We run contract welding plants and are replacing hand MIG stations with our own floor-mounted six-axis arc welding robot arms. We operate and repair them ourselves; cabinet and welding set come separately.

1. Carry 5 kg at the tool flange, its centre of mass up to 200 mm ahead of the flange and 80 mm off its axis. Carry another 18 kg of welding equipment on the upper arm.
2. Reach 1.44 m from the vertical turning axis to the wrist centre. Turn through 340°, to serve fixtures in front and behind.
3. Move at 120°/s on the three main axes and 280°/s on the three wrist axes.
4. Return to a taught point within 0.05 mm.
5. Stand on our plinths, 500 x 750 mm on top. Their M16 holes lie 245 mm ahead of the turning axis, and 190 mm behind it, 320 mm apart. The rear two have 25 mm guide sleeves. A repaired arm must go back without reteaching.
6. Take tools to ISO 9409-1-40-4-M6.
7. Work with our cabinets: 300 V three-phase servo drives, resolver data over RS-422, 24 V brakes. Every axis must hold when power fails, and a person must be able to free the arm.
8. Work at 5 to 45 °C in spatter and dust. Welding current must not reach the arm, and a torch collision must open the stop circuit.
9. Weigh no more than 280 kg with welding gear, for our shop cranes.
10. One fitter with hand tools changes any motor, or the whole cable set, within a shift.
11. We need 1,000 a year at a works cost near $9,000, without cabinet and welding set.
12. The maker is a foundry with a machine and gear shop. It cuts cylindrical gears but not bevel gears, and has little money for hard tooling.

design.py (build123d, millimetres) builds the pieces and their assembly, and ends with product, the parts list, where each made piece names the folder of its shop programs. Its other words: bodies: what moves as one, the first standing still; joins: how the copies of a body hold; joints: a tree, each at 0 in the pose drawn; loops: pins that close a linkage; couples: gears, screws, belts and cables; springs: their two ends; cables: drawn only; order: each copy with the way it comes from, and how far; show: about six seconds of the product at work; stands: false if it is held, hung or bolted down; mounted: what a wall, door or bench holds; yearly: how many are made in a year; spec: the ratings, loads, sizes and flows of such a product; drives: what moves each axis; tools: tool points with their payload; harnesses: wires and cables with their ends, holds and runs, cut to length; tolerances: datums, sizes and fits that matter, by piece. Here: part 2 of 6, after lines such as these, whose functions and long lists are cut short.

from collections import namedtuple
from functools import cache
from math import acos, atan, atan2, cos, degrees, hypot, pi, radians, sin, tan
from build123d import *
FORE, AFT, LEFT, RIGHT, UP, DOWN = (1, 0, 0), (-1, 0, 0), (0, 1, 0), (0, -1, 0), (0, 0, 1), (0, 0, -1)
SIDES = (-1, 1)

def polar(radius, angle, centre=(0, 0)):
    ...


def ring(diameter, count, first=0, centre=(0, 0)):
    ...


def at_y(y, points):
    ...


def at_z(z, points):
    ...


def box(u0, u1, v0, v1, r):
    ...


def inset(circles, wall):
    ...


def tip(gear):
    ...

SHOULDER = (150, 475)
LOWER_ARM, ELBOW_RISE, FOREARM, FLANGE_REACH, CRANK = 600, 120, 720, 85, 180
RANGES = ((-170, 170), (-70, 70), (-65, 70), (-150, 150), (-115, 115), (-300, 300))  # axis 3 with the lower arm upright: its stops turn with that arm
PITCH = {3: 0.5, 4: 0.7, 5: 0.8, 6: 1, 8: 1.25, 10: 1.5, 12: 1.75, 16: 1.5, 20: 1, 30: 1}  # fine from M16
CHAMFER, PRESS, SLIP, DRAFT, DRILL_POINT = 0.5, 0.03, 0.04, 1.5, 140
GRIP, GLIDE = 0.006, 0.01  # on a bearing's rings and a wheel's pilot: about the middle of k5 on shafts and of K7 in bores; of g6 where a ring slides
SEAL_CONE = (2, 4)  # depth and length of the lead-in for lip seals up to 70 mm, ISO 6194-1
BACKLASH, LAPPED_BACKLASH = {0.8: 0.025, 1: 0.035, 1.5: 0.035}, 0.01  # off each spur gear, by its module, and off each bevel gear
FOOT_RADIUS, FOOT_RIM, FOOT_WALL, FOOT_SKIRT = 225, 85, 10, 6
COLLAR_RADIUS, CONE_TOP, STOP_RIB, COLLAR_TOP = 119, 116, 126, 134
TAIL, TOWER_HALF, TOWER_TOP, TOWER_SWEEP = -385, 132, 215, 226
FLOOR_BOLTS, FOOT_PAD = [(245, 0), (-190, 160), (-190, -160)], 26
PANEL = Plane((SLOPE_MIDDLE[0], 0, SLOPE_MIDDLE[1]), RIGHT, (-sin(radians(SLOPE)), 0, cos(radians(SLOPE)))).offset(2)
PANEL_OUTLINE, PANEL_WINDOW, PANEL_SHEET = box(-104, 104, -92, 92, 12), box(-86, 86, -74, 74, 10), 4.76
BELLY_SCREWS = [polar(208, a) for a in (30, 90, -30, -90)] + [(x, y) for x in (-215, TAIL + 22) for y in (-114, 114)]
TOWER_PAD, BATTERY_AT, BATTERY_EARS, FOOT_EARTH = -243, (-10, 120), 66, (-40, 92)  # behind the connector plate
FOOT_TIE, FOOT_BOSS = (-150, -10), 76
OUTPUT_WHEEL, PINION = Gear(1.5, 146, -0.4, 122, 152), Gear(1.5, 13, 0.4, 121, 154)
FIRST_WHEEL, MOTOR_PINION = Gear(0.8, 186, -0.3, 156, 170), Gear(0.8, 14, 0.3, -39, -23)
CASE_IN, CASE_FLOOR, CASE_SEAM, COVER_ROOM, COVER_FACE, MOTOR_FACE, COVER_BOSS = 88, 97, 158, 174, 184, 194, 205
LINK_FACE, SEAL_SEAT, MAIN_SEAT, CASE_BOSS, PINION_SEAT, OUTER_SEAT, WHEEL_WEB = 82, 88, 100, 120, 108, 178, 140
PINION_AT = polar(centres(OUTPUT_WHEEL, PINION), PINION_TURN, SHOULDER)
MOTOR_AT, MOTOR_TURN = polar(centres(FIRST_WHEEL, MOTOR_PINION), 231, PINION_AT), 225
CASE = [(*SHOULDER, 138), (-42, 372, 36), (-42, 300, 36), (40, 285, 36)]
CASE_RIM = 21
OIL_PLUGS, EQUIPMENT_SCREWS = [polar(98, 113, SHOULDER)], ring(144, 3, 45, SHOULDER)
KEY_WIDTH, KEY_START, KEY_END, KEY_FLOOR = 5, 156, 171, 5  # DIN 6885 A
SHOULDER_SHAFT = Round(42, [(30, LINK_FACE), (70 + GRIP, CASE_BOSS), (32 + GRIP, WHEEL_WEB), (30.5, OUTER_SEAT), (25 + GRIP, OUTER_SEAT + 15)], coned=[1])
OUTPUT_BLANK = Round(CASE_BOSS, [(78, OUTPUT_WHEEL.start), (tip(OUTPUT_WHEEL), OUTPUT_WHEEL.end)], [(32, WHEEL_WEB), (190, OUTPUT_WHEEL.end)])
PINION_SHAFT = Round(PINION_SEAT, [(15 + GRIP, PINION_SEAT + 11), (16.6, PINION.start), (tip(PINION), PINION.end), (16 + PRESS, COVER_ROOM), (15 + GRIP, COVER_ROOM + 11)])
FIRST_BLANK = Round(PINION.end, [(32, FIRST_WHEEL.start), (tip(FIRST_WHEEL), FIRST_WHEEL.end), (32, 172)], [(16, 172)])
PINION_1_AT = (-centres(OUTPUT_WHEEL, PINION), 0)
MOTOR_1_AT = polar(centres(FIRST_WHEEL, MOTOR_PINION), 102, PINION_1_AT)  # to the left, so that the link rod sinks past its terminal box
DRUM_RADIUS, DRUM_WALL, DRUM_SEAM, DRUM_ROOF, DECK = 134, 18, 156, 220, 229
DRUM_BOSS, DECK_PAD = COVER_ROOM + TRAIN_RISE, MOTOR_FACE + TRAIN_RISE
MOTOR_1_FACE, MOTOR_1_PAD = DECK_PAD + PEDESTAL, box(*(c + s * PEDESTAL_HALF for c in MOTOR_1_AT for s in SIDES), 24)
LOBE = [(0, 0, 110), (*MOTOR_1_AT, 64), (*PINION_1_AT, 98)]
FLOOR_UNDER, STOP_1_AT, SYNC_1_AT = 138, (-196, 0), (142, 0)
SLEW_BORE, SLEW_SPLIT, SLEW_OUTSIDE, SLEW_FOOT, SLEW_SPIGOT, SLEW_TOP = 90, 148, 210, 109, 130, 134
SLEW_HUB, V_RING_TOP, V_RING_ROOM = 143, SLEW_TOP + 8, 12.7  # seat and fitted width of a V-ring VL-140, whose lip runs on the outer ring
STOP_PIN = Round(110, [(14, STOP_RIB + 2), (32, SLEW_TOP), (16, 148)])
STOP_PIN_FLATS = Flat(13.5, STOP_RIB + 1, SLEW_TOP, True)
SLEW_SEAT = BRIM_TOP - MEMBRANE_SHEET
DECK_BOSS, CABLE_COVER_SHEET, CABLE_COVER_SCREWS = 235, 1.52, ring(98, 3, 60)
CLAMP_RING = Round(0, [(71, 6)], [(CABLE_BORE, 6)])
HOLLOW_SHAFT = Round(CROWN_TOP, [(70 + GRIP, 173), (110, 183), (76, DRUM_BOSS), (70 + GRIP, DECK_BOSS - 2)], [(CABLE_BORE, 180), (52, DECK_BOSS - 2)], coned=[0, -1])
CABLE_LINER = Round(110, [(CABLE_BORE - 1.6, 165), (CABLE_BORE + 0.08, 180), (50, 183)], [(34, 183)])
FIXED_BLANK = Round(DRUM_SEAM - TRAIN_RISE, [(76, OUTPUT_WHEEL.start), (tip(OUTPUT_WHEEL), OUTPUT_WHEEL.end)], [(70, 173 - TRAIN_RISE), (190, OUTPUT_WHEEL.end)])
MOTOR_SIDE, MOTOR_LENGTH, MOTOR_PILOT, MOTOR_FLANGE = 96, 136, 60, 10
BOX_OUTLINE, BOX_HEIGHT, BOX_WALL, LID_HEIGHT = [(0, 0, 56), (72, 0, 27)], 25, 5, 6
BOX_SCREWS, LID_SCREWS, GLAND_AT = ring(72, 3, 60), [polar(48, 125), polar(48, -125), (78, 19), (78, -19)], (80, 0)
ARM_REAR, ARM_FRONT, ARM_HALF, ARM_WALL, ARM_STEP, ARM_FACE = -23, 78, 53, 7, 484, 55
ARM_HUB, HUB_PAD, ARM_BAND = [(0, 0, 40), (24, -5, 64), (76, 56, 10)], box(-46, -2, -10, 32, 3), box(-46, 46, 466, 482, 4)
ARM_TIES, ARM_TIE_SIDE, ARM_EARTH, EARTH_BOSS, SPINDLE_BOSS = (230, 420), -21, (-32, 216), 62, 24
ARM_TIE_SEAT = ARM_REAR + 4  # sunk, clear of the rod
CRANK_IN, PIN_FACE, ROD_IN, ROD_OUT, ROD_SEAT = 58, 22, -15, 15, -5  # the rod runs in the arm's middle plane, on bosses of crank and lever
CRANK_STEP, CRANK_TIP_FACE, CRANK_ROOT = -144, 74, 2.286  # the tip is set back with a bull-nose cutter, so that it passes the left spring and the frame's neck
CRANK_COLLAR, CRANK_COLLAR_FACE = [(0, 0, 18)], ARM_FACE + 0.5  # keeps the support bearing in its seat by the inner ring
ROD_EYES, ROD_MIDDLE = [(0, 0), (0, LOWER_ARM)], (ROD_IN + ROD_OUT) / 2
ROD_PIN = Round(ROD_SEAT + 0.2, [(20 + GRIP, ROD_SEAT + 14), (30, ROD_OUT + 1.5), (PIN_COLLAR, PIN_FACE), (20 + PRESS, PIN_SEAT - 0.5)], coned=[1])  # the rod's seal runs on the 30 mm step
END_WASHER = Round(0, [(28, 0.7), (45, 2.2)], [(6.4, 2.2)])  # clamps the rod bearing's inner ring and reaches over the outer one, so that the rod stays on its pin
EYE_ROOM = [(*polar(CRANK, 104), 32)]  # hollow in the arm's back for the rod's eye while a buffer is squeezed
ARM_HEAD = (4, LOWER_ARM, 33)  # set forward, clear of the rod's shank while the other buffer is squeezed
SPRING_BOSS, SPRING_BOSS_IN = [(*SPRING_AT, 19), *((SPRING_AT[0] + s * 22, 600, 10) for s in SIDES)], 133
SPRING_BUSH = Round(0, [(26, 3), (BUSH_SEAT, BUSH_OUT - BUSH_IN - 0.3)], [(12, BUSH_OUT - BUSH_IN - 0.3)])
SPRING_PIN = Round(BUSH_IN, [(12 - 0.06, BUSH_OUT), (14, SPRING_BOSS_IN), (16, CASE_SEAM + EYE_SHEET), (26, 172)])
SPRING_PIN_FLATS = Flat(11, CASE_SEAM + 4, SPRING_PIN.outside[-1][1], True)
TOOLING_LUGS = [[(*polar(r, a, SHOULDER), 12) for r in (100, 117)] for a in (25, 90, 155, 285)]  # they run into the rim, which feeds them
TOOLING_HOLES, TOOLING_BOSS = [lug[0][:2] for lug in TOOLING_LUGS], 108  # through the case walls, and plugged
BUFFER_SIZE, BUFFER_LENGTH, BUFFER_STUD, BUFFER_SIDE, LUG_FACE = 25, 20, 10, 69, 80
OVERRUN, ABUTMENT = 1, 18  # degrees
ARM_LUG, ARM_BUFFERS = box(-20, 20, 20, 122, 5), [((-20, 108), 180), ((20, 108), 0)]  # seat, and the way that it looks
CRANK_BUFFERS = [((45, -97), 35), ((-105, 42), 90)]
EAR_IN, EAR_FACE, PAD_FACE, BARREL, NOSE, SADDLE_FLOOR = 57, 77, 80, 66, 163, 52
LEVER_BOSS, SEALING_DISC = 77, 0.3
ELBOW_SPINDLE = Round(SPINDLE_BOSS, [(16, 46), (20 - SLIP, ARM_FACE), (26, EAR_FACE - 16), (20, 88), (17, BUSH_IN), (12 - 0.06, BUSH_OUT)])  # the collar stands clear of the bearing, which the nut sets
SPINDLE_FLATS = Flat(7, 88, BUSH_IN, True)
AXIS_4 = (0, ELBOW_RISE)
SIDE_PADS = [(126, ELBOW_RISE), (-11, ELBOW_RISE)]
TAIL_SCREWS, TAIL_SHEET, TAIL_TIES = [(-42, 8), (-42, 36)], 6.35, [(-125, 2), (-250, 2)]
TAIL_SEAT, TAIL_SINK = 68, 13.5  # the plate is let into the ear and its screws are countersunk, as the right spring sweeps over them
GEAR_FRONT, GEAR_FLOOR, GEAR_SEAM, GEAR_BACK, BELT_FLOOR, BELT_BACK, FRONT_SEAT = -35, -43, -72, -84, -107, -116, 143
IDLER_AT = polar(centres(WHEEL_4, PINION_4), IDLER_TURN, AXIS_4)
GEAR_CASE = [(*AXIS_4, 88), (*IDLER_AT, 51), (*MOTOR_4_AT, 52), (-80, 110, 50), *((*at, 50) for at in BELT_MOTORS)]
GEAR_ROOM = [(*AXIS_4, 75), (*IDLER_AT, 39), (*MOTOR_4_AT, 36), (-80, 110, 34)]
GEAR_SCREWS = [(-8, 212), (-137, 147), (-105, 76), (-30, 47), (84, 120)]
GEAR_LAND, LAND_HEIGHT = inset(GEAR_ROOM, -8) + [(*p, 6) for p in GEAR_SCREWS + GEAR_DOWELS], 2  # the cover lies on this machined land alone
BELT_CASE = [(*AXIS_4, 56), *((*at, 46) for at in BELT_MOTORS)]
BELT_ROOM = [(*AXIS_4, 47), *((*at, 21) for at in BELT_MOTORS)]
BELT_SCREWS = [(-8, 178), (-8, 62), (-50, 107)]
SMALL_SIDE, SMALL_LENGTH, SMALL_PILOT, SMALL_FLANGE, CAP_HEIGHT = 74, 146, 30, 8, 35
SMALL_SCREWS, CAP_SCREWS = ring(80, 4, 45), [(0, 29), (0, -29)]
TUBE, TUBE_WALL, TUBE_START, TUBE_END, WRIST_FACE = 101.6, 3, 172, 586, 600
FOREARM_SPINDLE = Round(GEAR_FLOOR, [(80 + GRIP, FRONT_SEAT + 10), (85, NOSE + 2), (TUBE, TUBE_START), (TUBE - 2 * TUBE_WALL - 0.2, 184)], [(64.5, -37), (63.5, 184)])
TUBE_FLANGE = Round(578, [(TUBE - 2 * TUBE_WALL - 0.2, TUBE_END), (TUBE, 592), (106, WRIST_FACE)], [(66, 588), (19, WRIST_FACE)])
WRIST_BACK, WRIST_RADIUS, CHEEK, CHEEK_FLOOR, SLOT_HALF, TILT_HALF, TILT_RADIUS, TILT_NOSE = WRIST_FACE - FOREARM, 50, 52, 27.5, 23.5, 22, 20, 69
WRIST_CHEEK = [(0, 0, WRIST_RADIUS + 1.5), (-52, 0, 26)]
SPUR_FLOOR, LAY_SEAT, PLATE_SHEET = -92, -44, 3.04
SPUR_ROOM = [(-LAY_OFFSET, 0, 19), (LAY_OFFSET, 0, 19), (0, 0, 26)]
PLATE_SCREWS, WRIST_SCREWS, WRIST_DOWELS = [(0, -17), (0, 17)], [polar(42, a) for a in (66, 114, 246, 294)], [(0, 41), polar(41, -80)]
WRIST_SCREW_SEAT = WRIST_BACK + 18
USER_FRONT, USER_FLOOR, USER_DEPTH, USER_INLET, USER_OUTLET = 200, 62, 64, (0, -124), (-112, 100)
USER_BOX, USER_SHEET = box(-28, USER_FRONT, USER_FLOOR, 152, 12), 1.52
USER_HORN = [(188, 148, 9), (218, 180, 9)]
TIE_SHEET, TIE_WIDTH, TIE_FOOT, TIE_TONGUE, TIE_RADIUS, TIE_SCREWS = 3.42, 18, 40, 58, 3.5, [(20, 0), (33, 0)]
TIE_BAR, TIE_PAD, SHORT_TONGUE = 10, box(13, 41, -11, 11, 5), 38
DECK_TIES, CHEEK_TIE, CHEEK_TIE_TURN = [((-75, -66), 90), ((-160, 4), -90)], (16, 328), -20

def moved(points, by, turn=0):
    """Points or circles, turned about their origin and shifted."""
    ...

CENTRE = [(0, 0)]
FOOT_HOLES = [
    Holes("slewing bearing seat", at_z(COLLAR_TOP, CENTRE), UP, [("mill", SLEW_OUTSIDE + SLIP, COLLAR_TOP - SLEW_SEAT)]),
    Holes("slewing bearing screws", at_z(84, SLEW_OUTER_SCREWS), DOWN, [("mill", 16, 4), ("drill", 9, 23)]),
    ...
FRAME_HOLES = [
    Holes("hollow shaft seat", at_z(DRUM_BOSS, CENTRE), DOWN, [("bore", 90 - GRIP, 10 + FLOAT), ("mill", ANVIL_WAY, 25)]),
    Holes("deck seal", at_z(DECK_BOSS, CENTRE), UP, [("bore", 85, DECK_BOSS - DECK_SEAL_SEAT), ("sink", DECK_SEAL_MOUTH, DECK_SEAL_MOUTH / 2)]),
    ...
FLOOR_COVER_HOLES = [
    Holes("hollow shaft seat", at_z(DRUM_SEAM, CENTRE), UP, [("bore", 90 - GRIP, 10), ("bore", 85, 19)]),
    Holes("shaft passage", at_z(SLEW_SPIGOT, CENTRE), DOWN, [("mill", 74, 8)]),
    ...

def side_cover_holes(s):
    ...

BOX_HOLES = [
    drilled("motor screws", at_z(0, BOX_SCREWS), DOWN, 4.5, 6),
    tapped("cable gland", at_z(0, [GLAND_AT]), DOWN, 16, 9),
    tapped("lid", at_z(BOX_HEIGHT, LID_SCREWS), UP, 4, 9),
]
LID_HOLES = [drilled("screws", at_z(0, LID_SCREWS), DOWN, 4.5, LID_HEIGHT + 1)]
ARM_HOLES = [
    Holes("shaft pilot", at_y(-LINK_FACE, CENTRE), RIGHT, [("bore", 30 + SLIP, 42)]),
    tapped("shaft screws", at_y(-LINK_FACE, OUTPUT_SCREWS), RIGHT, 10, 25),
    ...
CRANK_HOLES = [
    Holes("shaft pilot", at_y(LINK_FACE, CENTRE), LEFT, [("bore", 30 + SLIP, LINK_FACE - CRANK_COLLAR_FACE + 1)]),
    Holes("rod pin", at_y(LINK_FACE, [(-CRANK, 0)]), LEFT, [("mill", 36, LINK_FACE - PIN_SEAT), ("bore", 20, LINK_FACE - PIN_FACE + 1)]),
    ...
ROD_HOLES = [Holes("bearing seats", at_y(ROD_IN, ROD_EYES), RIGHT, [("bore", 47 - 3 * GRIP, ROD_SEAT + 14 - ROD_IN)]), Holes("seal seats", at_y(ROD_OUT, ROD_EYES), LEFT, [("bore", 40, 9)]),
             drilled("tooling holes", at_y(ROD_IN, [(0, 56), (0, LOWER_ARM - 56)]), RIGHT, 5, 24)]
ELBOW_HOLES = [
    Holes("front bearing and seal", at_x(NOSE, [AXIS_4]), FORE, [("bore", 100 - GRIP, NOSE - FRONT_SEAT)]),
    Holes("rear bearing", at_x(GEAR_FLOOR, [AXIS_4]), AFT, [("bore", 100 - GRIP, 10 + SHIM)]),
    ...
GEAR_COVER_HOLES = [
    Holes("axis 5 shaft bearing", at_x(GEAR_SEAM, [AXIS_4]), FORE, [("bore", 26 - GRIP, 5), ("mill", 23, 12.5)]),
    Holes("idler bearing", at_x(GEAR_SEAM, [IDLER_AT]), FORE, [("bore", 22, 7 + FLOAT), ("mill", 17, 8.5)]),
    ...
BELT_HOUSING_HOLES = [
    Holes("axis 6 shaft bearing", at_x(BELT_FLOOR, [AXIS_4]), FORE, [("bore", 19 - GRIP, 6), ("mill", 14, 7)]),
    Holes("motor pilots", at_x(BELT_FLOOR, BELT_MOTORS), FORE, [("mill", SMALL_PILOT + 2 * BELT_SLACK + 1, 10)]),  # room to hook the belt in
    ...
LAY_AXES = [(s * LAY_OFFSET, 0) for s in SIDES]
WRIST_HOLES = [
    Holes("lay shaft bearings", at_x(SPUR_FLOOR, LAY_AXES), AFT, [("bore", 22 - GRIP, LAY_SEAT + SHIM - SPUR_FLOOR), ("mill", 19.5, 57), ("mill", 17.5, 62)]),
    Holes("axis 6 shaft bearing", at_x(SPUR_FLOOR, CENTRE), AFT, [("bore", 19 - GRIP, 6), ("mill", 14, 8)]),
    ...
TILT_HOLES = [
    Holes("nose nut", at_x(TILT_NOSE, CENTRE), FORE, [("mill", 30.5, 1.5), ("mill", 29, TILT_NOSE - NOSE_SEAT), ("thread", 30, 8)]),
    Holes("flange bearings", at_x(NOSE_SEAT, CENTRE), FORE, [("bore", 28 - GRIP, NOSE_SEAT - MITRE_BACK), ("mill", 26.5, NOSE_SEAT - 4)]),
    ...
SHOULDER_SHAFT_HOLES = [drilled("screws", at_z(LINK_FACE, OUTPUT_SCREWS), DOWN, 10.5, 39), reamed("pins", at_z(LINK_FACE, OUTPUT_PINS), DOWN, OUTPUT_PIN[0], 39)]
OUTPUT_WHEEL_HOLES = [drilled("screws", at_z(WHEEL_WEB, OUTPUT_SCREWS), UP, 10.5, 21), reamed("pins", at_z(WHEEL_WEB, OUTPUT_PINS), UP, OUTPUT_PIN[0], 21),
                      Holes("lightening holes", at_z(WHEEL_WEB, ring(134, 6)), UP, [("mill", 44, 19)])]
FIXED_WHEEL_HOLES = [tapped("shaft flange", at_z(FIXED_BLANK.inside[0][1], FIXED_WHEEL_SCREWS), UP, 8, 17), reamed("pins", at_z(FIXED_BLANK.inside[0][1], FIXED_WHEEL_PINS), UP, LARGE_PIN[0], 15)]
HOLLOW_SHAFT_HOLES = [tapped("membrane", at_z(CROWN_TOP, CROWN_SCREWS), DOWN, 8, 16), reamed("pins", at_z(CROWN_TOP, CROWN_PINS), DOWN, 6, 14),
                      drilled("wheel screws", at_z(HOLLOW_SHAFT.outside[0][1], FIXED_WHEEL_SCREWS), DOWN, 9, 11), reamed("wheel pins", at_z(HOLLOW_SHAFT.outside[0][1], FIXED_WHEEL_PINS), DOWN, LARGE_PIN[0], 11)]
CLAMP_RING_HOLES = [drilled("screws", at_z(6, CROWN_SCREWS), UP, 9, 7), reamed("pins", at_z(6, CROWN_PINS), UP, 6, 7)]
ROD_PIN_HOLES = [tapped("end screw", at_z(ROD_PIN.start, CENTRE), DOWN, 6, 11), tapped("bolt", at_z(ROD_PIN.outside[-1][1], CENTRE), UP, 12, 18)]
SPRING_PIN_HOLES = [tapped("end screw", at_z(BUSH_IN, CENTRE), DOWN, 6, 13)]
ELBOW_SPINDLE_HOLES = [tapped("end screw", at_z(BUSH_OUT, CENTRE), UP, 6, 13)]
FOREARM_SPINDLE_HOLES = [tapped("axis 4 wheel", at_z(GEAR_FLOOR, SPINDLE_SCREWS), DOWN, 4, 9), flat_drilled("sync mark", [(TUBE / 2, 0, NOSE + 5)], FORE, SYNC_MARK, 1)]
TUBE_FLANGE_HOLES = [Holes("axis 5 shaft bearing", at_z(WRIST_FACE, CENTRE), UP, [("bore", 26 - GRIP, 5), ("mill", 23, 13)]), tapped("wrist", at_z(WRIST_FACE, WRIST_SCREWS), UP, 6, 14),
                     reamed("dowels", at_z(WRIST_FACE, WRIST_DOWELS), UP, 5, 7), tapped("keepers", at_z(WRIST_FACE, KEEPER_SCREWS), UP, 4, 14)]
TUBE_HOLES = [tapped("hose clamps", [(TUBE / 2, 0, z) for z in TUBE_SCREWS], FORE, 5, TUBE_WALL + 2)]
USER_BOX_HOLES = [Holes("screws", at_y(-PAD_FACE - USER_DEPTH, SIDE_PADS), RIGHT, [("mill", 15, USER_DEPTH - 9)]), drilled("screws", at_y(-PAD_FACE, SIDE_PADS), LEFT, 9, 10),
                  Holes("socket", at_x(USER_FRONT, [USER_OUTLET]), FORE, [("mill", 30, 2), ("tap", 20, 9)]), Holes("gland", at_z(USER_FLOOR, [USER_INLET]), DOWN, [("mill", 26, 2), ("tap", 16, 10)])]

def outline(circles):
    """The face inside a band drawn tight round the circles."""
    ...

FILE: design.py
def slab(axis, circles, start, end, draft=0, edge=0, stock=0):
    """An outline extruded along x, y or z, with draft toward its end and a radius on the edge there; stock goes on at its start."""
    circles, start = inset(circles, -stock * tan(radians(draft))), start + (stock if start > end else -stock)
    plane = {"x": Plane.YZ.offset(start), "y": Plane.XZ.offset(-start), "z": Plane.XY.offset(start)}[axis]
    way = Vector({"x": FORE, "y": LEFT, "z": UP}[axis]) * (1 if end > start else -1)
    face = (plane * outline(circles)).face()
    with BuildPart() as part:
        extrude(face if face.normal_at().dot(way) > 0 else -face, abs(end - start), taper=draft)
        if edge:
            fillet(part.faces().sort_by(Axis((0, 0, 0), way))[-1].edges(), edge)
    return part.part


def bosses(axis, points, radius, start, end, draft=3, edge=0):
    return [slab(axis, [(*p, radius)], start, end, draft, edge) for p in points]


def revolved(points):
    """A closed (radius, level) section turned about z."""
    with BuildPart() as part:
        with BuildSketch(Plane.XZ):
            Polygon(*points, align=None)
        revolve(axis=Axis.Z)
    return part.part


def contour(start, steps, sense, sharp=(), mouth=CHAMFER, coned=()):
    """(radius, level) along the outside (sense 1) or the bore (-1) of a turned piece, with a lead-in at each free corner."""
    points = []
    for k, (d, end) in enumerate(steps):
        leads = [mouth if not 0 <= n < len(steps) else min(CHAMFER, sense * (d - steps[n][0]) / 2 - 0.5) for n in (k - 1, k + 1)]
        first, last = (c if c >= 0.25 and d and d not in sharp else 0 for c in leads)
        first, along = SEAL_CONE if k in coned else (first, first)
        last, back = SEAL_CONE if k - len(steps) in coned else (last, last)
        points += [(d / 2 - sense * first, start)] * bool(first) + [(d / 2, start + along), (d / 2, end - back)] + [(d / 2 - sense * last, end)] * bool(last)
        start = end
    return points


def turned(shape, sharp=(), mouth=CHAMFER):
    bore = shape.inside or [(0, shape.outside[-1][1])]
    return revolved(contour(shape.start, shape.outside, 1, sharp, coned=shape.coned) + contour(shape.start, bore, -1, (), mouth)[::-1])


def pilot(how, size, depth):
    """Diameter and depth of the drill that goes first."""
    return {"tap": (round(size - PITCH.get(size, 0) + 0.01, 1), depth + 2.5 * PITCH.get(size, 0)), "ream": (round(size - 0.2, 1), depth + 1)}.get(how, (size, depth))


def seat(point, way):
    return Plane(point, z_dir=way).location


def cutters(table):
    """What a table of holes takes away."""
    solids = []
    for holes in table:
        with BuildPart() as tool:
            for how, size, depth in holes.steps:
                if how == "sink":
                    add(revolved([(0, 0), (size / 2, 0), (0, -depth)]))
                    continue
                Cylinder(size / 2, depth, align=(Align.CENTER, Align.CENTER, Align.MAX))
                if how in ("drill", "tap", "ream"):
                    d, deep = pilot(how, size, depth)
                    add(revolved([(0, 0), (d / 2, 0), (d / 2, -deep), (0, -deep - d / 2 / tan(radians(DRILL_POINT / 2)))]))
        solids += [seat(p, holes.way) * tool.part for p in holes.at]
    return solids


def flat_cutters(*flats):
    return [Rot(0, 0, turn) * Solid.make_box(20, 60, f.end - f.start, Plane((f.height, -30, f.start))) for f in flats for turn in (0, 180)[:1 + f.both]]


def half_tooth(module, teeth, shift, radius, backlash):
    """Half the angle, in degrees, that a 20 degree involute tooth spans at this radius."""
    pressure, pitch_radius = radians(20), module * teeth / 2
    here = acos(min(1, pitch_radius * cos(pressure) / radius))
    thick = module * (pi / 2 + 2 * shift * tan(pressure)) - backlash
    return degrees(thick / 2 / pitch_radius + tan(pressure) - pressure - tan(here) + here)


def toothed(gear):
    """The ring that hobbing takes away; a tooth stands on +x."""
    top = tip(gear) / 2
    root, base = top - 2.25 * gear.module, gear.module * gear.teeth / 2 * cos(radians(20))
    low = base if base > root + 0.1 else root
    flank = [(r, half_tooth(*gear[:3], r, BACKLASH[gear.module])) for r in (low, (low + top) / 2, top + 0.05)]
    edges = []
    for k in range(gear.teeth):
        turn, step = 360 * k / gear.teeth, 360 / gear.teeth
        rise, fall = ([polar(r, turn + s * a) for r, a in flank] for s in SIDES)
        feet = [polar(root, turn + a) for a in (-flank[0][1], flank[0][1], step - flank[0][1])]
        edges += [Edge.make_three_point_arc(*rise), Edge.make_line(rise[-1], fall[-1]), Edge.make_three_point_arc(*fall[::-1])]
        if low > root:
            edges = edges[:-3] + [Edge.make_line(feet[0], rise[0])] + edges[-3:] + [Edge.make_line(fall[0], feet[1])]
        edges.append(Edge.make_line(feet[1], feet[2]))
    return Solid.extrude(Pos(0, 0, gear.start) * Face(Wire.make_circle(top + 2), [Wire(edges)]), (0, 0, gear.end - gear.start))


def d_bore(bore, height, start, end):
    """A round bore with one flat."""
    with BuildPart() as part:
        with BuildSketch(Plane.XY.offset(start)):
            Circle(bore / 2)
            split(bisect_by=Plane.YZ.offset(height), keep=Keep.BOTTOM)
        extrude(amount=end - start)
    return part.part


def tooth_cone(module, teeth, mate, shift, near, far):
    """Straight bevel teeth for shafts at 90 degrees, as a fluted cone with its apex at the origin."""
    angle, slant = atan(teeth / mate), module * hypot(teeth, mate) / 2
    virtual = teeth / cos(angle)
    heights = [module * (h + shift) for h in (-1.25, -0.3, 0.35, 1)]
    flank = [(tan(angle + atan(h / slant)), half_tooth(module, virtual, shift, module * virtual / 2 + h, LAPPED_BACKLASH) / cos(angle)) for h in heights]
    tooth = [(r, -a) for r, a in flank] + flank[::-1]
    rims = [Wire.make_polygon([(*polar(r * z, 360 * k / teeth + a), z) for k in range(teeth) for r, a in tooth]) for z in (near, far)]
    return Solid.make_loft(rims, ruled=True)


def knee(sheet, foot, straight, radius, angle, leg, width):
    """A bent strip: flat on z = 0 from x = -foot to straight, then up through the angle."""
    with BuildPart() as part:
        with BuildSketch(Plane.YZ.offset(straight)) as section:
            Rectangle(width, sheet, align=(Align.CENTER, Align.MIN))
        extrude(amount=-straight - foot)
        hinge = Axis((straight, 0, sheet + radius), RIGHT)
        revolve(section.sketch, hinge, angle)
        extrude(section.sketch.rotate(hinge, angle), leg)
    return part.part


def past_knee(sheet, straight, radius, angle):
    """The outer face of the leg where the bend ends, x along the leg."""
    return Pos(straight, 0, sheet + radius) * Rot(0, -angle, 0) * Pos(0, 0, -sheet - radius)


# Castings; stock is what the foundry leaves on the faces that are machined
def abutments(buffers, limits):
    """Outlines of the blocks that two buffers meet when their link has turned past its limits."""
    faces = [moved(box(BUFFER_LENGTH, BUFFER_LENGTH + 10, -16, 16, 3), *buffer) for buffer in buffers]
    return [[c for behind in (0, ABUTMENT) for c in moved(face, (0, 0), -limit - s * (OVERRUN + behind))] for face, limit, s in zip(faces, limits, SIDES)]


def tower(wall, bottom):
    """The wedge behind the round of the foot, or with a wall the room inside it."""
    with BuildPart() as part:
        add(slab("z", box(TAIL + wall, -120, -TOWER_HALF + wall, TOWER_HALF - wall, 24 - wall), bottom, TOWER_TOP - wall, 2))
        split(bisect_by=PANEL.offset(-2 - wall), keep=Keep.BOTTOM)
        if not wall:
            slope = part.faces().sort_by_distance(PANEL.origin)[0]
            fillet(set(slope.edges()) | {e for e in part.faces().sort_by(Axis.Z)[-1].edges()}, 8)
        add(revolved([(0, FOOT_RIM - 2 - wall), (TOWER_SWEEP + wall - 2, FOOT_RIM - 2 - wall), (TOWER_SWEEP + wall + 3, TOWER_TOP + 1), (0, TOWER_TOP + 1)]), mode=Mode.SUBTRACT)
    return part.part


def foot_casting(stock=0):
    inside = FOOT_RADIUS - FOOT_WALL
    with BuildPart() as part:
        with BuildSketch(Plane.XZ) as section:
            Polygon((0, 0), (FOOT_RADIUS + 1, 0), (FOOT_RADIUS - 1, FOOT_RIM), (207, FOOT_RIM + 1), (COLLAR_RADIUS + 1, CONE_TOP), (COLLAR_RADIUS, COLLAR_TOP), (0, COLLAR_TOP), align=None)
            fillet([v for v in section.vertices() if FOOT_RIM <= v.Y <= CONE_TOP], 7)
        revolve(axis=Axis.Z)
        add(tower(0, 0))
        add(slab("z", [(*FLOOR_BOLTS[0], 24), (200, 0, 36)], 0, FOOT_PAD, 3, 3))
        fillet(part.edges(Select.NEW), 5)
        for x, y in FLOOR_BOLTS[1:]:
            add(slab("z", [(x, y, 25), (x + 25, y * 0.8, 34), (TAIL + 45, y * 0.78, 16)], 0, FOOT_PAD, 3, 3))
            fillet(part.edges(Select.NEW), 5)
        add(slab("z", box(110, 216, -8, 8, 6), FOOT_RIM - 2, STOP_RIB, 3, 3))  # axis 1 stop rib
        fillet(part.edges(Select.NEW), 5)
        add(revolved([(0, 0), (inside, 0), (inside - 2, FOOT_RIM - FOOT_WALL), (205, FOOT_RIM - FOOT_WALL + 1), (122, CONE_TOP - 11), (113, CONE_TOP - 13), (111, 85), (80, 85), (78, SLEW_SEAT + 3),
                      (SLEW_OUTSIDE / 2 - 4, SLEW_SEAT + 3), (SLEW_OUTSIDE / 2 - 3, COLLAR_TOP), (0, COLLAR_TOP)]), mode=Mode.SUBTRACT)
        add(tower(FOOT_WALL, 0), mode=Mode.SUBTRACT)
        add([Rot(0, 0, a) * slab("z", box(106, inside + 5, -5, 5, 4), FOOT_RIM - 1, 40, DRAFT) for a in (0, 60, -60, 120, -120)])
        add([Rot(0, 0, a) * slab("y", [(111, 87, 4), (111, 106, 4), (185, 85, 4)], -4.5, 4.5) for a in (0, 60, -60, 120, -120)])
        add(bosses("z", BELLY_SCREWS[:4], 12, FOOT_RIM - 4, 0, DRAFT) + bosses("z", BELLY_SCREWS[4:], 12, 40, 0, DRAFT))
        add(bosses("x", [*ring(BATTERY_EARS, 2, 0, BATTERY_AT), FOOT_EARTH], 9, -TOWER_SWEEP - 1, TOWER_PAD))
        add(slab("z", moved(TIE_PAD, FOOT_TIE, -90), 98, FOOT_BOSS - stock, 3))
        add(PANEL * slab("z", PANEL_OUTLINE, -14, 0))
        add(PANEL * slab("z", PANEL_WINDOW, -15, 0), mode=Mode.SUBTRACT)
        split(bisect_by=Plane.XY.offset(FOOT_SKIRT))
        add(bosses("z", FLOOR_BOLTS, 22, FOOT_SKIRT + 1, -stock))
    return part.part


def make_foot():
    with BuildPart() as part:
        add(foot_casting())
        add(cutters(FOOT_HOLES), mode=Mode.SUBTRACT)
    return part.part


# Sections of the neck that flares from the drum into the gear cases: level, rear, front, half width, corner radius
NECK = [(150, -134, 134, 134, 131), (190, -132, 136, 135, 128), (230, -122, 145, 142, 114), (275, -88, 162, 152, 78), (320, -66, 186, 155, 52), (375, -50, 222, 155, 38)]
# Ribs inside the drum and the gear cases feed the bearing bosses from the neck while the iron freezes
RIB_WIDTH, RIB_RADIUS, DECK_RIB_HEIGHT, CASE_RIB_HEIGHT = 28, 3, 8, 18
DECK_RIB = [PINION_1_AT, (DRUM_RADIUS - DRUM_WALL + 4, 0)]
CASE_RIBS = [[PINION_AT, end] for end in (SHOULDER, polar(98, -58, PINION_AT))]


def feed_rib(start, end, way, height):
    """A rib between two points of a wall, rounded at root and crest."""
    along, half = Vector(end) - Vector(start), RIB_WIDTH / 2
    side = [(half + 2 * RIB_RADIUS, -1), (half, 0), (half - 1, height)]
    with BuildPart() as part:
        with BuildSketch(Plane(start, Vector(way).cross(along), along)) as section:
            Polygon(*side, *((-u, v) for u, v in side[::-1]), align=None)
            fillet([v for v in section.vertices() if v.Y > -0.5], RIB_RADIUS)
        extrude(amount=along.length)
    return part.part


def frame_casting(stock=0):
    with BuildPart() as part:
        loft([Plane.XY.offset(z) * outline(box(rear, front, -half, half, r)) for z, rear, front, half, r in NECK])
        add(slab("x", box(-CASE_IN - 1, CASE_IN + 1, DECK, 500, 14), -200, 112), mode=Mode.SUBTRACT)
        add(slab("x", box(-CASE_IN - 1, CASE_IN + 1, 254, 500, 34), 100, 300), mode=Mode.SUBTRACT)
        add(slab("z", LOBE, NECK[0][0], DECK - 1, DRAFT, 6))
        split(bisect_by=Plane.XY.offset(DRUM_SEAM - stock))
        add(slab("z", inset(MOTOR_1_PAD, -4), MOTOR_1_FACE - 2, NECK[-2][0]), mode=Mode.SUBTRACT)
        add(slab("z", MOTOR_1_PAD, DRUM_ROOF - 5, MOTOR_1_FACE + stock))
        add([slab("z", moved(TIE_PAD, *place), DRUM_ROOF, DECK_PAD) for place in DECK_TIES])
        add(bosses("z", CENTRE, 57, DRUM_ROOF, DECK_BOSS, edge=2))
        add([slab("z", inset(shape, DRUM_WALL), NECK[0][0], DRUM_ROOF, 0, 6) for shape in ([(0, 0, DRUM_RADIUS)], LOBE)], mode=Mode.SUBTRACT)
        add(bosses("z", CENTRE, 56, DRUM_ROOF + 1, DRUM_BOSS) + bosses("z", [PINION_1_AT], 28, DRUM_ROOF + 1, DRUM_BOSS))
        fillet(part.edges(Select.NEW), 3)
        add(feed_rib(*at_z(DRUM_ROOF, DECK_RIB), DOWN, DECK_RIB_HEIGHT))
        add(bosses("z", CENTRE, 33, DRUM_BOSS, 240, 0) + bosses("z", [MOTOR_1_AT], MOTOR_PILOT / 2 - 3, DRUM_ROOF - 1, MOTOR_1_FACE + 4, 0), mode=Mode.SUBTRACT)
        for s in SIDES:
            add(slab("y", CASE, s * (CASE_SEAM + stock), s * CASE_IN, 0, 22))
            add(slab("y", SPRING_BOSS, s * (CASE_SEAM + stock), s * SPRING_BOSS_IN, 0, 4))
            fillet(part.edges(Select.NEW), 6)
            if s < 0:
                add([slab("y", moved(block, SHOULDER), -CASE_BOSS, -CRANK_IN) for block in abutments(ARM_BUFFERS, RANGES[1])])
            add(slab("y", inset(CASE, CASE_RIM), s * (CASE_SEAM + 6), s * CASE_FLOOR, DRAFT, 8), mode=Mode.SUBTRACT)
            add(bosses("y", [SHOULDER], 63, s * (CASE_FLOOR - 1), s * CASE_BOSS) + bosses("y", [PINION_AT], 29, s * (CASE_FLOOR - 1), s * CASE_BOSS))
            fillet(part.edges(Select.NEW), 6)
            add([feed_rib(*at_y(s * CASE_FLOOR, rib), (0, s, 0), CASE_RIB_HEIGHT) for rib in CASE_RIBS])
            add([slab("y", lug, s * (CASE_FLOOR - 1), s * TOOLING_BOSS, 3) for lug in TOOLING_LUGS] + bosses("y", [SHOULDER], 56, s * (CASE_IN + 1), s * (CASE_IN - 3)))
            add(bosses("y", [SHOULDER], 33, s * 80, s * CASE_BOSS, 0), mode=Mode.SUBTRACT)
    return part.part


def make_frame():
    with BuildPart() as part:
        add(frame_casting())
        add(cutters(FRAME_HOLES), mode=Mode.SUBTRACT)
    return part.part


def floor_cover_casting(stock=0):
    with BuildPart() as part:
        add([slab("z", shape, DRUM_SEAM + stock, FLOOR_UNDER, DRAFT) for shape in ([(0, 0, DRUM_RADIUS)], LOBE)])
        add(slab("z", [(*SYNC_1_AT, 8), (DRUM_RADIUS - 10, 0, 12)], DRUM_SEAM + stock, FLOOR_UNDER, DRAFT))
        add(bosses("z", CENTRE, SLEW_HUB / 2 + 2.5, FLOOR_UNDER, SLEW_TOP - stock) + bosses("z", [STOP_1_AT], 19, FLOOR_UNDER, SLEW_TOP - stock))
        add(bosses("z", CENTRE, SLEW_BORE / 2 - GRIP + stock, SLEW_TOP, SLEW_SPIGOT - stock, 0))  # centres the slewing bearing on the hollow shaft's seats
        add(bosses("z", [polar(89, a) for a in range(-135, 180, 45)], 25, DRUM_SEAM + 4, V_RING_TOP + 7, 8, 4), mode=Mode.SUBTRACT)
        add(bosses("z", CENTRE, 34, SLEW_SPIGOT - 4, DRUM_SEAM + 4, 2), mode=Mode.SUBTRACT)
    return part.part


def make_floor_cover():
    with BuildPart() as part:
        add(floor_cover_casting())
        add([tube(SLEW_HUB + 2 * V_RING_ROOM, SLEW_HUB, SLEW_SPIGOT, V_RING_TOP), *cutters(FLOOR_COVER_HOLES)], mode=Mode.SUBTRACT)
    return part.part


MOTOR_PAD = moved(box(-49, 49, -49, 49, 18), MOTOR_AT, MOTOR_TURN)


def side_cover_casting(s, stock=0):
    with BuildPart() as part:
        add(slab("y", CASE, s * CASE_SEAM, s * COVER_FACE, 3, 15, stock))
        add(bosses("y", [SHOULDER], 116, s * COVER_FACE, s * MOTOR_FACE, 76) + bosses("y", [SHOULDER], 74, s * MOTOR_FACE, s * COVER_BOSS, 12, 5))
        add(bosses("y", [PINION_AT], 30, s * (COVER_FACE - 1), s * (COVER_BOSS + 2), 5, 4) + bosses("y", [PINION_AT], 38, s * (COVER_FACE - 1), s * (MOTOR_FACE - 2), 5, 3))
        add(bosses("y", EQUIPMENT_SCREWS, 13, s * COVER_FACE, s * COVER_BOSS, 6))
        add(slab("y", MOTOR_PAD, s * (COVER_ROOM + 2), s * (MOTOR_FACE + stock), 2))
        add(slab("y", moved([(-52, -61, 5), (42, -61, 5)], MOTOR_AT, MOTOR_TURN), s * (COVER_ROOM + 2), s * (MOTOR_FACE - 2), 5, 2))  # rib beside the motor
        add(bosses("y", [PINION_AT], 20, s * (COVER_BOSS + 3), s * (COVER_BOSS - 3), 20, 2), mode=Mode.SUBTRACT)
        add(slab("y", inset(CASE, CASE_RIM), s * (CASE_SEAM - 4), s * COVER_ROOM, 3, 5), mode=Mode.SUBTRACT)
        add(bosses("y", ring(106, 6, 15, SHOULDER), 19, s * (COVER_ROOM - 1), s * (COVER_BOSS - 12), 10, 5), mode=Mode.SUBTRACT)
    return part.part


def make_side_cover(s):
    with BuildPart() as part:
        add(side_cover_casting(s))
        add(cutters(side_cover_holes(s)), mode=Mode.SUBTRACT)
    return part.part


def terminal_box_casting(stock=0):
    with BuildPart() as part:
        add(slab("z", BOX_OUTLINE, BOX_HEIGHT + stock, -stock, DRAFT))
        with BuildPart(mode=Mode.SUBTRACT):
            add(slab("z", inset(BOX_OUTLINE, BOX_WALL), BOX_HEIGHT + 3, BOX_WALL, 2))
            add(bosses("z", LID_SCREWS, 6.5, BOX_WALL, BOX_HEIGHT + 3, 2), mode=Mode.SUBTRACT)
        add(slab("z", [(0, 0, 22), (26, 10, 14), (26, -10, 14)], BOX_WALL + 1, -3, 3), mode=Mode.SUBTRACT)
    return part.part


def make_terminal_box():
    with BuildPart() as part:
        add(terminal_box_casting())
        add(cutters(BOX_HOLES), mode=Mode.SUBTRACT)
    return part.part


def terminal_lid_casting(stock=0):
    with BuildPart() as part:
        add(slab("z", BOX_OUTLINE, 0, LID_HEIGHT, 3, 3, stock))
        add(bosses("z", CENTRE, 21, LID_HEIGHT, LID_HEIGHT + 4, 20, 2))
        add(bosses("z", CENTRE, 18, -3, 4, 20), mode=Mode.SUBTRACT)
    return part.part


def make_terminal_lid():
    with BuildPart() as part:
        add(terminal_lid_casting())
        add(cutters(LID_HOLES), mode=Mode.SUBTRACT)
    return part.part


def lower_arm_room():
    """The core: the box's room, open to the harness at hub and head."""
    rear, front, half = ARM_REAR + ARM_WALL + 1, ARM_FRONT - ARM_WALL - 1, ARM_HALF - ARM_WALL
    with BuildPart() as part:
        add(slab("z", box(rear, front, -half, half, 8), 55, ARM_STEP - 8, 0, 6))
        add(slab("y", [(24, -5, 54), (rear + 22, 60, 8), (front - 9, 70, 8)], -43, 35))
        add(slab("y", [(0, 0, 20), (-85, 38, 8), (-100, -100, 8), (100, -100, 8), (100, -58, 8)], -42, 34))
        add(slab("y", [(-60, 500, 8), (rear + 10, 464, 8), (50, 464, 8), (14, 590, 8), (-5, 650, 8), (-60, 650, 8)], -30, 30))
        add(slab("x", box(-28, 28, 504, 574, 8), 10, 90))
        add([slab("x", moved(inset(TIE_PAD, -8), (ARM_TIE_SIDE, z)), rear - 1, ARM_TIE_SEAT + 9, 20) for z in ARM_TIES], mode=Mode.SUBTRACT)
        add([slab("x", moved(box(0, TIE_FOOT + 4, -12, 12, 3), (ARM_TIE_SIDE, z)), ARM_REAR - 20, ARM_TIE_SEAT) for z in ARM_TIES])
        add([slab("x", box(ARM_TIE_SIDE - 21, ARM_TIE_SIDE + 10, z - 22, z + 22, 8), ARM_REAR - 20, 0) for z in ARM_TIES])
        add(slab("y", inset(EYE_ROOM, -8), ROD_IN - 11, ARM_HALF), mode=Mode.SUBTRACT)
        add([slab("y", [(0, LOWER_ARM, 19)], s * 31, s * SPINDLE_BOSS, 20) for s in SIDES] + bosses("x", [ARM_EARTH], 10, front + 1, EARTH_BOSS, 10), mode=Mode.SUBTRACT)
    return part.part


def lower_arm_body(stock=0):
    with BuildPart() as part:
        for s in SIDES:
            add(slab("y", box(ARM_REAR, ARM_FRONT, 0, ARM_STEP, 12), 0, s * ARM_HALF, DRAFT, 9))
            add(slab("y", [ARM_HEAD, (58, 492, 13), (58, 450, 13), (-8, 450, 13)], 0, s * (ARM_HALF - 1), DRAFT, 6))
            add(slab("y", ARM_HUB, 0, s * (ARM_HALF + 1), DRAFT, 5))
            add(bosses("y", [(0, LOWER_ARM)], 26, s * 45, s * (ARM_FACE + stock)))
        add(slab("y", [(16, -5, 66)], -44, -62, DRAFT, 5))
        add(bosses("y", CENTRE, 38, 45, ARM_FACE + stock) + bosses("y", CENTRE, 50, -55, -LINK_FACE - stock))
        add([slab("y", ARM_LUG, -40, -LUG_FACE), slab("y", sum(abutments(CRANK_BUFFERS, RANGES[2]), []), ARM_HALF - ARM_WALL + 1, LUG_FACE)])  # stop lugs
        add([slab("x", HUB_PAD, ARM_FRONT, ARM_FRONT + 13, 3, 1), slab("x", ARM_BAND, ARM_FRONT - 8, ARM_FRONT + 5, 3, 2)])
        add(slab("y", EYE_ROOM, ROD_IN - 2, ARM_FACE), mode=Mode.SUBTRACT)
    return part.part


def make_lower_arm():
    with BuildPart() as part:
        add(lower_arm_body())
        add(lower_arm_room(), mode=Mode.SUBTRACT)
        add(cutters(ARM_HOLES), mode=Mode.SUBTRACT)
    return part.part

CRANK_OUTLINE = [(0, 0, 52), (-CRANK, 0, 30)]
CRANK_NOSE = moved([(-7, -12, 4), (-16, -12, 4), (-27, 85, 24)], *CRANK_BUFFERS[0])
CRANK_PAD, CRANK_SEAT = box(-10, 3, -14, 14, 3), [(9.525 / 2, s * 14, 9.525 / 2) for s in SIDES]  # as cast for a buffer, and the cut that makes it square
CRANK_RIB, CRANK_RIB_FACE = [(-CRANK + 4, 0, 20), (-114, -15, 18)], 46  # backs the step at the tip


def crank_boss(stock):
    """The rod pin's boss with its rib."""
    with BuildPart() as part:
        add(bosses("y", [(-CRANK, 0)], 26.5, CRANK_IN + 1, PIN_FACE - stock))
        add(slab("y", CRANK_RIB, CRANK_IN + 1, CRANK_RIB_FACE, 3, 3))
        fillet(part.edges(Select.NEW).filter_by(lambda e: e.center().Y < CRANK_IN), 6)
    return part.part


def crank_casting(stock=0):
    with BuildPart() as part:
        add(slab("y", CRANK_OUTLINE, LINK_FACE, CRANK_IN, 2, 0, stock))
        add(slab("y", CRANK_NOSE, LINK_FACE, CRANK_IN, 2, 0, stock))
        fillet(part.edges(Select.NEW).filter_by(lambda e: e.bounding_box().size.Y > 20), 10)
        add([slab("y", moved(CRANK_PAD, *buffer), LINK_FACE, CRANK_IN, 2, 0, stock) for buffer in CRANK_BUFFERS])
        add(crank_boss(stock))
        fillet(part.edges(Select.NEW), 2.5)
        add(slab("y", CRANK_COLLAR, CRANK_IN, CRANK_COLLAR_FACE - stock, 3))
        fillet(part.edges().filter_by(GeomType.CIRCLE).filter_by(lambda e: abs(e.radius - CRANK_COLLAR[0][2]) < 0.01), 2)
    return part.part


def make_crank():
    with BuildPart() as part:
        add(crank_casting())
        add([slab("y", moved(CRANK_SEAT, *buffer), CRANK_IN, LINK_FACE) for buffer in CRANK_BUFFERS], mode=Mode.SUBTRACT)
        add(slab("z", box(-CRANK - 40, CRANK_STEP, CRANK_TIP_FACE, LINK_FACE + 10, CRANK_ROOT), -40, 40), mode=Mode.SUBTRACT)
        add(cutters(CRANK_HOLES), mode=Mode.SUBTRACT)
    return part.part


def link_rod_casting(stock=0):
    with BuildPart() as part:
        for s in SIDES:
            add(slab("y", [(0, 0, 20), (0, LOWER_ARM, 17)], ROD_MIDDLE, ROD_MIDDLE + s * 13, 4, 5))
            add(bosses("y", ROD_EYES, 31, ROD_MIDDLE, ROD_MIDDLE + s * (ROD_OUT - ROD_MIDDLE + stock)))
            add(slab("y", [(0, 50, 9), (0, LOWER_ARM - 50, 7)], ROD_MIDDLE + s * 14, ROD_MIDDLE + s * 7, 20, 2), mode=Mode.SUBTRACT)
    return part.part


def make_link_rod():
    with BuildPart() as part:
        add(link_rod_casting())
        add(cutters(ROD_HOLES), mode=Mode.SUBTRACT)
    return part.part


ALONG_X = Plane.YZ.location


def elbow_casting(stock=0):
    axis = Pos(0, 0, ELBOW_RISE) * ALONG_X * Rot(0, 0, -90)
    with BuildPart() as part:
        add(axis * revolved([(0, GEAR_FLOOR), (BARREL + 9, GEAR_FLOOR), (BARREL + 1, -26), (BARREL - 1, 132), (BARREL + 2, 136), (BARREL + 2, NOSE + stock), (0, NOSE + stock)]))
        add([slab("x", GEAR_CASE, GEAR_SEAM + LAND_HEIGHT, GEAR_FRONT, DRAFT, 10), slab("x", GEAR_LAND, GEAR_SEAM + LAND_HEIGHT + 1, GEAR_SEAM - stock)])
        add(slab("x", [(*IDLER_AT, 24), (*polar(45, 135, AXIS_4), 24)], GEAR_FLOOR, -5, 3, 6))
        fillet(part.edges(Select.NEW), 4)
        add(slab("y", [(-38, SADDLE_FLOOR + 6, 6), (78, SADDLE_FLOOR + 6, 6), (112, 100, 6), (-38, 100, 6)], -EAR_IN - 2, EAR_IN + 2))
        for s in SIDES:
            add(slab("y", [(0, 0, 36), (122, 106, 10), (-44, 100, 10), (-44, 8, 14)], s * EAR_IN, s * (EAR_FACE - 3), 3, 5))
            add(bosses("y", CENTRE, 30, s * 65, s * (EAR_FACE + stock)))
            add([slab("y", [(x, z - 8, 12), (x, z + 8, 12)], s * 56, s * PAD_FACE, 3) for x, z in SIDE_PADS])
            add(slab("y", [(121, 108, 5), (86, 67, 4)], s * 66, s * EAR_FACE, 5, 2))  # rib from the front pad down the ear
        add(slab("y", [(-10, -8, 34), (-CRANK, 0, 32), (-135, -21, 32), (-50, -21, 32)], CRANK_IN, EAR_FACE - 2, 3, 5))
        add(bosses("y", [(-CRANK, 0)], 26, EAR_FACE - 3, LEVER_BOSS, 20) + bosses("y", [(-CRANK, 0)], 29, CRANK_IN + 1, PIN_FACE - 2))
        add([slab("y", [(-CRANK, 0, 24), (-57, 18, 8)], CRANK_IN + 1, PIN_FACE + 4), slab("y", box(-68, -43, 10, 40, 8), EAR_FACE - 9, PIN_FACE + 2)])  # they brace the lever on the gear case against twist
        add(slab("y", [(-58, -12, 17), (-128, -12, 17)], EAR_FACE, EAR_FACE - 4, 35), mode=Mode.SUBTRACT)  # sunk panel in the lever
        add(slab("y", box(-80, -29, -30, 50, 12), -PAD_FACE, 2 - TAIL_SEAT), mode=Mode.SUBTRACT)
        add(slab("y", [(*p, 9) for p in TAIL_SCREWS], 3 - TAIL_SEAT, -TAIL_SEAT - stock, 3))
        add(slab("x", GEAR_ROOM, GEAR_SEAM - 4, GEAR_FLOOR, DRAFT, 2), mode=Mode.SUBTRACT)
        add(axis * revolved([(0, GEAR_FLOOR - 1), (46, GEAR_FLOOR - 1), (46, -26), (56, -14), (56, 122), (46, 135), (46, NOSE + 4), (0, NOSE + 4)]), mode=Mode.SUBTRACT)
    return part.part


def make_elbow_housing():
    with BuildPart() as part:
        add(elbow_casting())
        add(cutters(ELBOW_HOLES), mode=Mode.SUBTRACT)
    return part.part


def gear_cover_casting(stock=0):
    return slab("x", GEAR_CASE, GEAR_SEAM + stock, GEAR_BACK - stock, 2)


def make_gear_cover():
    with BuildPart() as part:
        add(gear_cover_casting())
        add(cutters(GEAR_COVER_HOLES), mode=Mode.SUBTRACT)
    return part.part


def belt_housing_casting(stock=0):
    with BuildPart() as part:
        add(slab("x", BELT_CASE + [(*p, 8) for p in BELT_SCREWS + GEAR_SCREWS[-1:]], GEAR_BACK + stock, BELT_BACK - stock, DRAFT))
        add(slab("x", BELT_ROOM, GEAR_BACK + 3, BELT_FLOOR, DRAFT), mode=Mode.SUBTRACT)
    return part.part


def make_belt_housing():
    with BuildPart() as part:
        add(belt_housing_casting())
        add(cutters(BELT_HOUSING_HOLES), mode=Mode.SUBTRACT)
    return part.part


CAP_OUTLINE = box(*(s * (SMALL_SIDE / 2 + 1) for s in SIDES * 2), 18)
CAP_NOTCH = (40, 18, 85)


def cap_body():
    return slab("z", CAP_OUTLINE, 0, CAP_HEIGHT, DRAFT, 6)


def make_motor_cap():
    """Moulded end cap of a wrist motor, with a notch for the grommet."""
    with BuildPart() as part:
        add(cap_body())
        add(slab("z", inset(CAP_OUTLINE, 3), 0, CAP_HEIGHT - 3, DRAFT, 3), mode=Mode.SUBTRACT)
        add(bosses("z", CAP_SCREWS, 7.5, CAP_HEIGHT - 2.5, 0, 1))
        add(bosses("z", CAP_SCREWS, 4.8, CAP_HEIGHT, 3, 1) + bosses("z", CAP_SCREWS, 2.3, 3, 0, 1), mode=Mode.SUBTRACT)
        with BuildSketch(Plane.YZ.offset(SMALL_SIDE / 2 - 7)):
            Trapezoid(*CAP_NOTCH, align=(Align.CENTER, Align.MIN))
        extrude(amount=10, mode=Mode.SUBTRACT)
    return part.part


def wrist_slot():
    """The room in which the tilt body swings, with 1.5 to spare at both ends."""
    limit, gap = RANGES[4][1], TILT_RADIUS + 1.5
    apex = (-gap / sin(radians(limit)), 0)
    with BuildPart() as part:
        with BuildSketch(Plane.XZ):
            Polygon(apex, polar(75, -limit, apex), (75, -68), (75, 68), polar(75, limit, apex), align=None)
        extrude(amount=SLOT_HALF, both=True)
    return part.part


def wrist_casting(stock=0):
    with BuildPart() as part:
        add(ALONG_X * revolved([(0, WRIST_BACK - stock), (TUBE / 2, WRIST_BACK - stock), (TUBE / 2, -100), (WRIST_RADIUS - 2.5, -8), (0, -8)]))
        for s in SIDES:
            add(slab("y", WRIST_CHEEK, 0, s * (CHEEK + stock), DRAFT))
        add([wrist_slot(), slab("x", inset(SPUR_ROOM, 3), WRIST_BACK - 3, SPUR_FLOOR - 3, DRAFT, 3), *bosses("x", LAY_AXES, 8.5, SPUR_FLOOR - 4, LAY_SEAT, 1), *bosses("x", CENTRE, 6.5, SPUR_FLOOR - 4, LAY_SEAT, 1)], mode=Mode.SUBTRACT)
        add([slab("x", [(y, z, 6.5), (y, z * 1.4, 6.5)], WRIST_SCREW_SEAT, -20) for y, z in WRIST_SCREWS], mode=Mode.SUBTRACT)  # a straight driver reaches the screws through the slot
        add([slab("x", [(y, z, 8), (y * 1.4, z * 1.4, 18)], WRIST_SCREW_SEAT + 8, -50, 0, 5) for y, z in (polar(51, a) for a in (38, 142, 218, 322))], mode=Mode.SUBTRACT)  # side pockets
    return part.part


def make_wrist_housing():
    with BuildPart() as part:
        add(wrist_casting())
        add(slab("x", SPUR_ROOM, WRIST_BACK, SPUR_FLOOR), mode=Mode.SUBTRACT)
        add(cutters(WRIST_HOLES), mode=Mode.SUBTRACT)
    return part.part


TILT_NECK = 46


def make_tilt_body():
    with BuildPart() as part:
        with BuildSketch(Plane.XZ):
            Circle(TILT_RADIUS)
            Rectangle(TILT_NECK, 2 * TILT_RADIUS, align=(Align.MIN, Align.CENTER))
        extrude(amount=TILT_HALF, both=True)
        with BuildSketch(Plane.YZ.offset(TILT_NECK)):
            Circle(TILT_RADIUS - 0.5)
        extrude(amount=TILT_NOSE - TILT_NECK)
        add(cutters(TILT_HOLES), mode=Mode.SUBTRACT)
    return part.part


def user_box_casting(stock=0):
    with BuildPart() as part:
        add(slab("y", USER_BOX, -PAD_FACE, -PAD_FACE - USER_DEPTH, DRAFT, 6, stock))
        add(slab("y", USER_HORN, -PAD_FACE, -PAD_FACE - 44, 2, 4, stock))  # hose horn
        add(slab("y", inset(USER_BOX, 5), -PAD_FACE + 3, -PAD_FACE - USER_DEPTH + 5, DRAFT, 3), mode=Mode.SUBTRACT)
        add(bosses("y", SIDE_PADS, 15, -PAD_FACE - USER_DEPTH + 4, -PAD_FACE + stock, DRAFT))
    return part.part


def make_user_box():
    with BuildPart() as part:
        add(user_box_casting())
        add(cutters(USER_BOX_HOLES), mode=Mode.SUBTRACT)
    return part.part


# Turned and hobbed pieces
def before_broaching(shape, flat):
    """The blank with the pilot hole of its D-shaped bore, and the chamfer that leads into the whole D."""
    if not flat:
        return shape, CHAMFER
    (bore, end), = shape.inside
    return shape._replace(inside=[(round(2 * flat - 0.1, 1), end)]), bore / 2 - flat + 0.35


def shaft(shape, holes=(), flats=(), gear=None, flat_in_bore=0):
    """A turned piece with its holes, flats, teeth and D-shaped bore."""
    with BuildPart() as part:
        blank, mouth = before_broaching(shape, flat_in_bore)
        add(turned(blank, [max(d for d, _ in shape.outside)] if gear else (), mouth))
        if holes or flats:
            add(cutters(holes) + flat_cutters(*flats), mode=Mode.SUBTRACT)
        if flat_in_bore:
            add(d_bore(shape.inside[0][0] - PRESS, flat_in_bore + SLIP / 2, shape.start, shape.inside[0][1]), mode=Mode.SUBTRACT)
        if gear:
            add(toothed(gear), mode=Mode.SUBTRACT)
    return part.part


def make_shoulder_shaft():
    return shaft(SHOULDER_SHAFT, SHOULDER_SHAFT_HOLES)


def make_output_wheel():
    return shaft(OUTPUT_BLANK, OUTPUT_WHEEL_HOLES, gear=OUTPUT_WHEEL)


def make_fixed_wheel():
    return shaft(FIXED_BLANK, FIXED_WHEEL_HOLES, gear=OUTPUT_WHEEL)


KEY_OUTLINE = [(0, KEY_START + KEY_WIDTH / 2, KEY_WIDTH / 2), (0, KEY_END - KEY_WIDTH / 2, KEY_WIDTH / 2)]
KEYWAY_TOP = KEY_FLOOR + KEY_WIDTH + 0.3


def make_key():
    return slab("x", KEY_OUTLINE, KEY_FLOOR, KEY_FLOOR + KEY_WIDTH)


def make_pinion_shaft():
    with BuildPart() as part:
        add(shaft(PINION_SHAFT, gear=PINION))
        add(make_key(), mode=Mode.SUBTRACT)
    return part.part


def make_first_wheel():
    with BuildPart() as part:
        add(shaft(FIRST_BLANK, gear=FIRST_WHEEL))
        with BuildSketch(Plane.XY.offset(FIRST_BLANK.start)):
            Rectangle(KEYWAY_TOP, KEY_WIDTH, align=(Align.MIN, Align.CENTER))
        extrude(amount=FIRST_BLANK.inside[0][1] - FIRST_BLANK.start, mode=Mode.SUBTRACT)
    return part.part


def make_stop_pin():
    return shaft(STOP_PIN, flats=[STOP_PIN_FLATS])


def make_cable_liner():
    return shaft(CABLE_LINER)


def make_hollow_shaft():
    return shaft(HOLLOW_SHAFT, HOLLOW_SHAFT_HOLES)


def make_clamp_ring():
    return shaft(CLAMP_RING, CLAMP_RING_HOLES)


def make_rod_pin():
    return shaft(ROD_PIN, ROD_PIN_HOLES)


def make_end_washer():
    return shaft(END_WASHER)


def make_spring_pin():
    return shaft(SPRING_PIN, SPRING_PIN_HOLES, [SPRING_PIN_FLATS])


def make_spring_bush():
    return shaft(SPRING_BUSH)


def make_elbow_spindle():
    return shaft(ELBOW_SPINDLE, ELBOW_SPINDLE_HOLES, [SPINDLE_FLATS])


def make_forearm_spindle():
    return shaft(FOREARM_SPINDLE, FOREARM_SPINDLE_HOLES)


def tube(outside, inside, start, end):
    return revolved([(inside / 2, start), (outside / 2, start), (outside / 2, end), (inside / 2, end)])


def make_forearm_tube():
    with BuildPart() as part:
        add(tube(TUBE, TUBE - 2 * TUBE_WALL, TUBE_START, TUBE_END))
        add(cutters(TUBE_HOLES), mode=Mode.SUBTRACT)
    return part.part


def make_tube_flange():
    return shaft(TUBE_FLANGE, TUBE_FLANGE_HOLES)
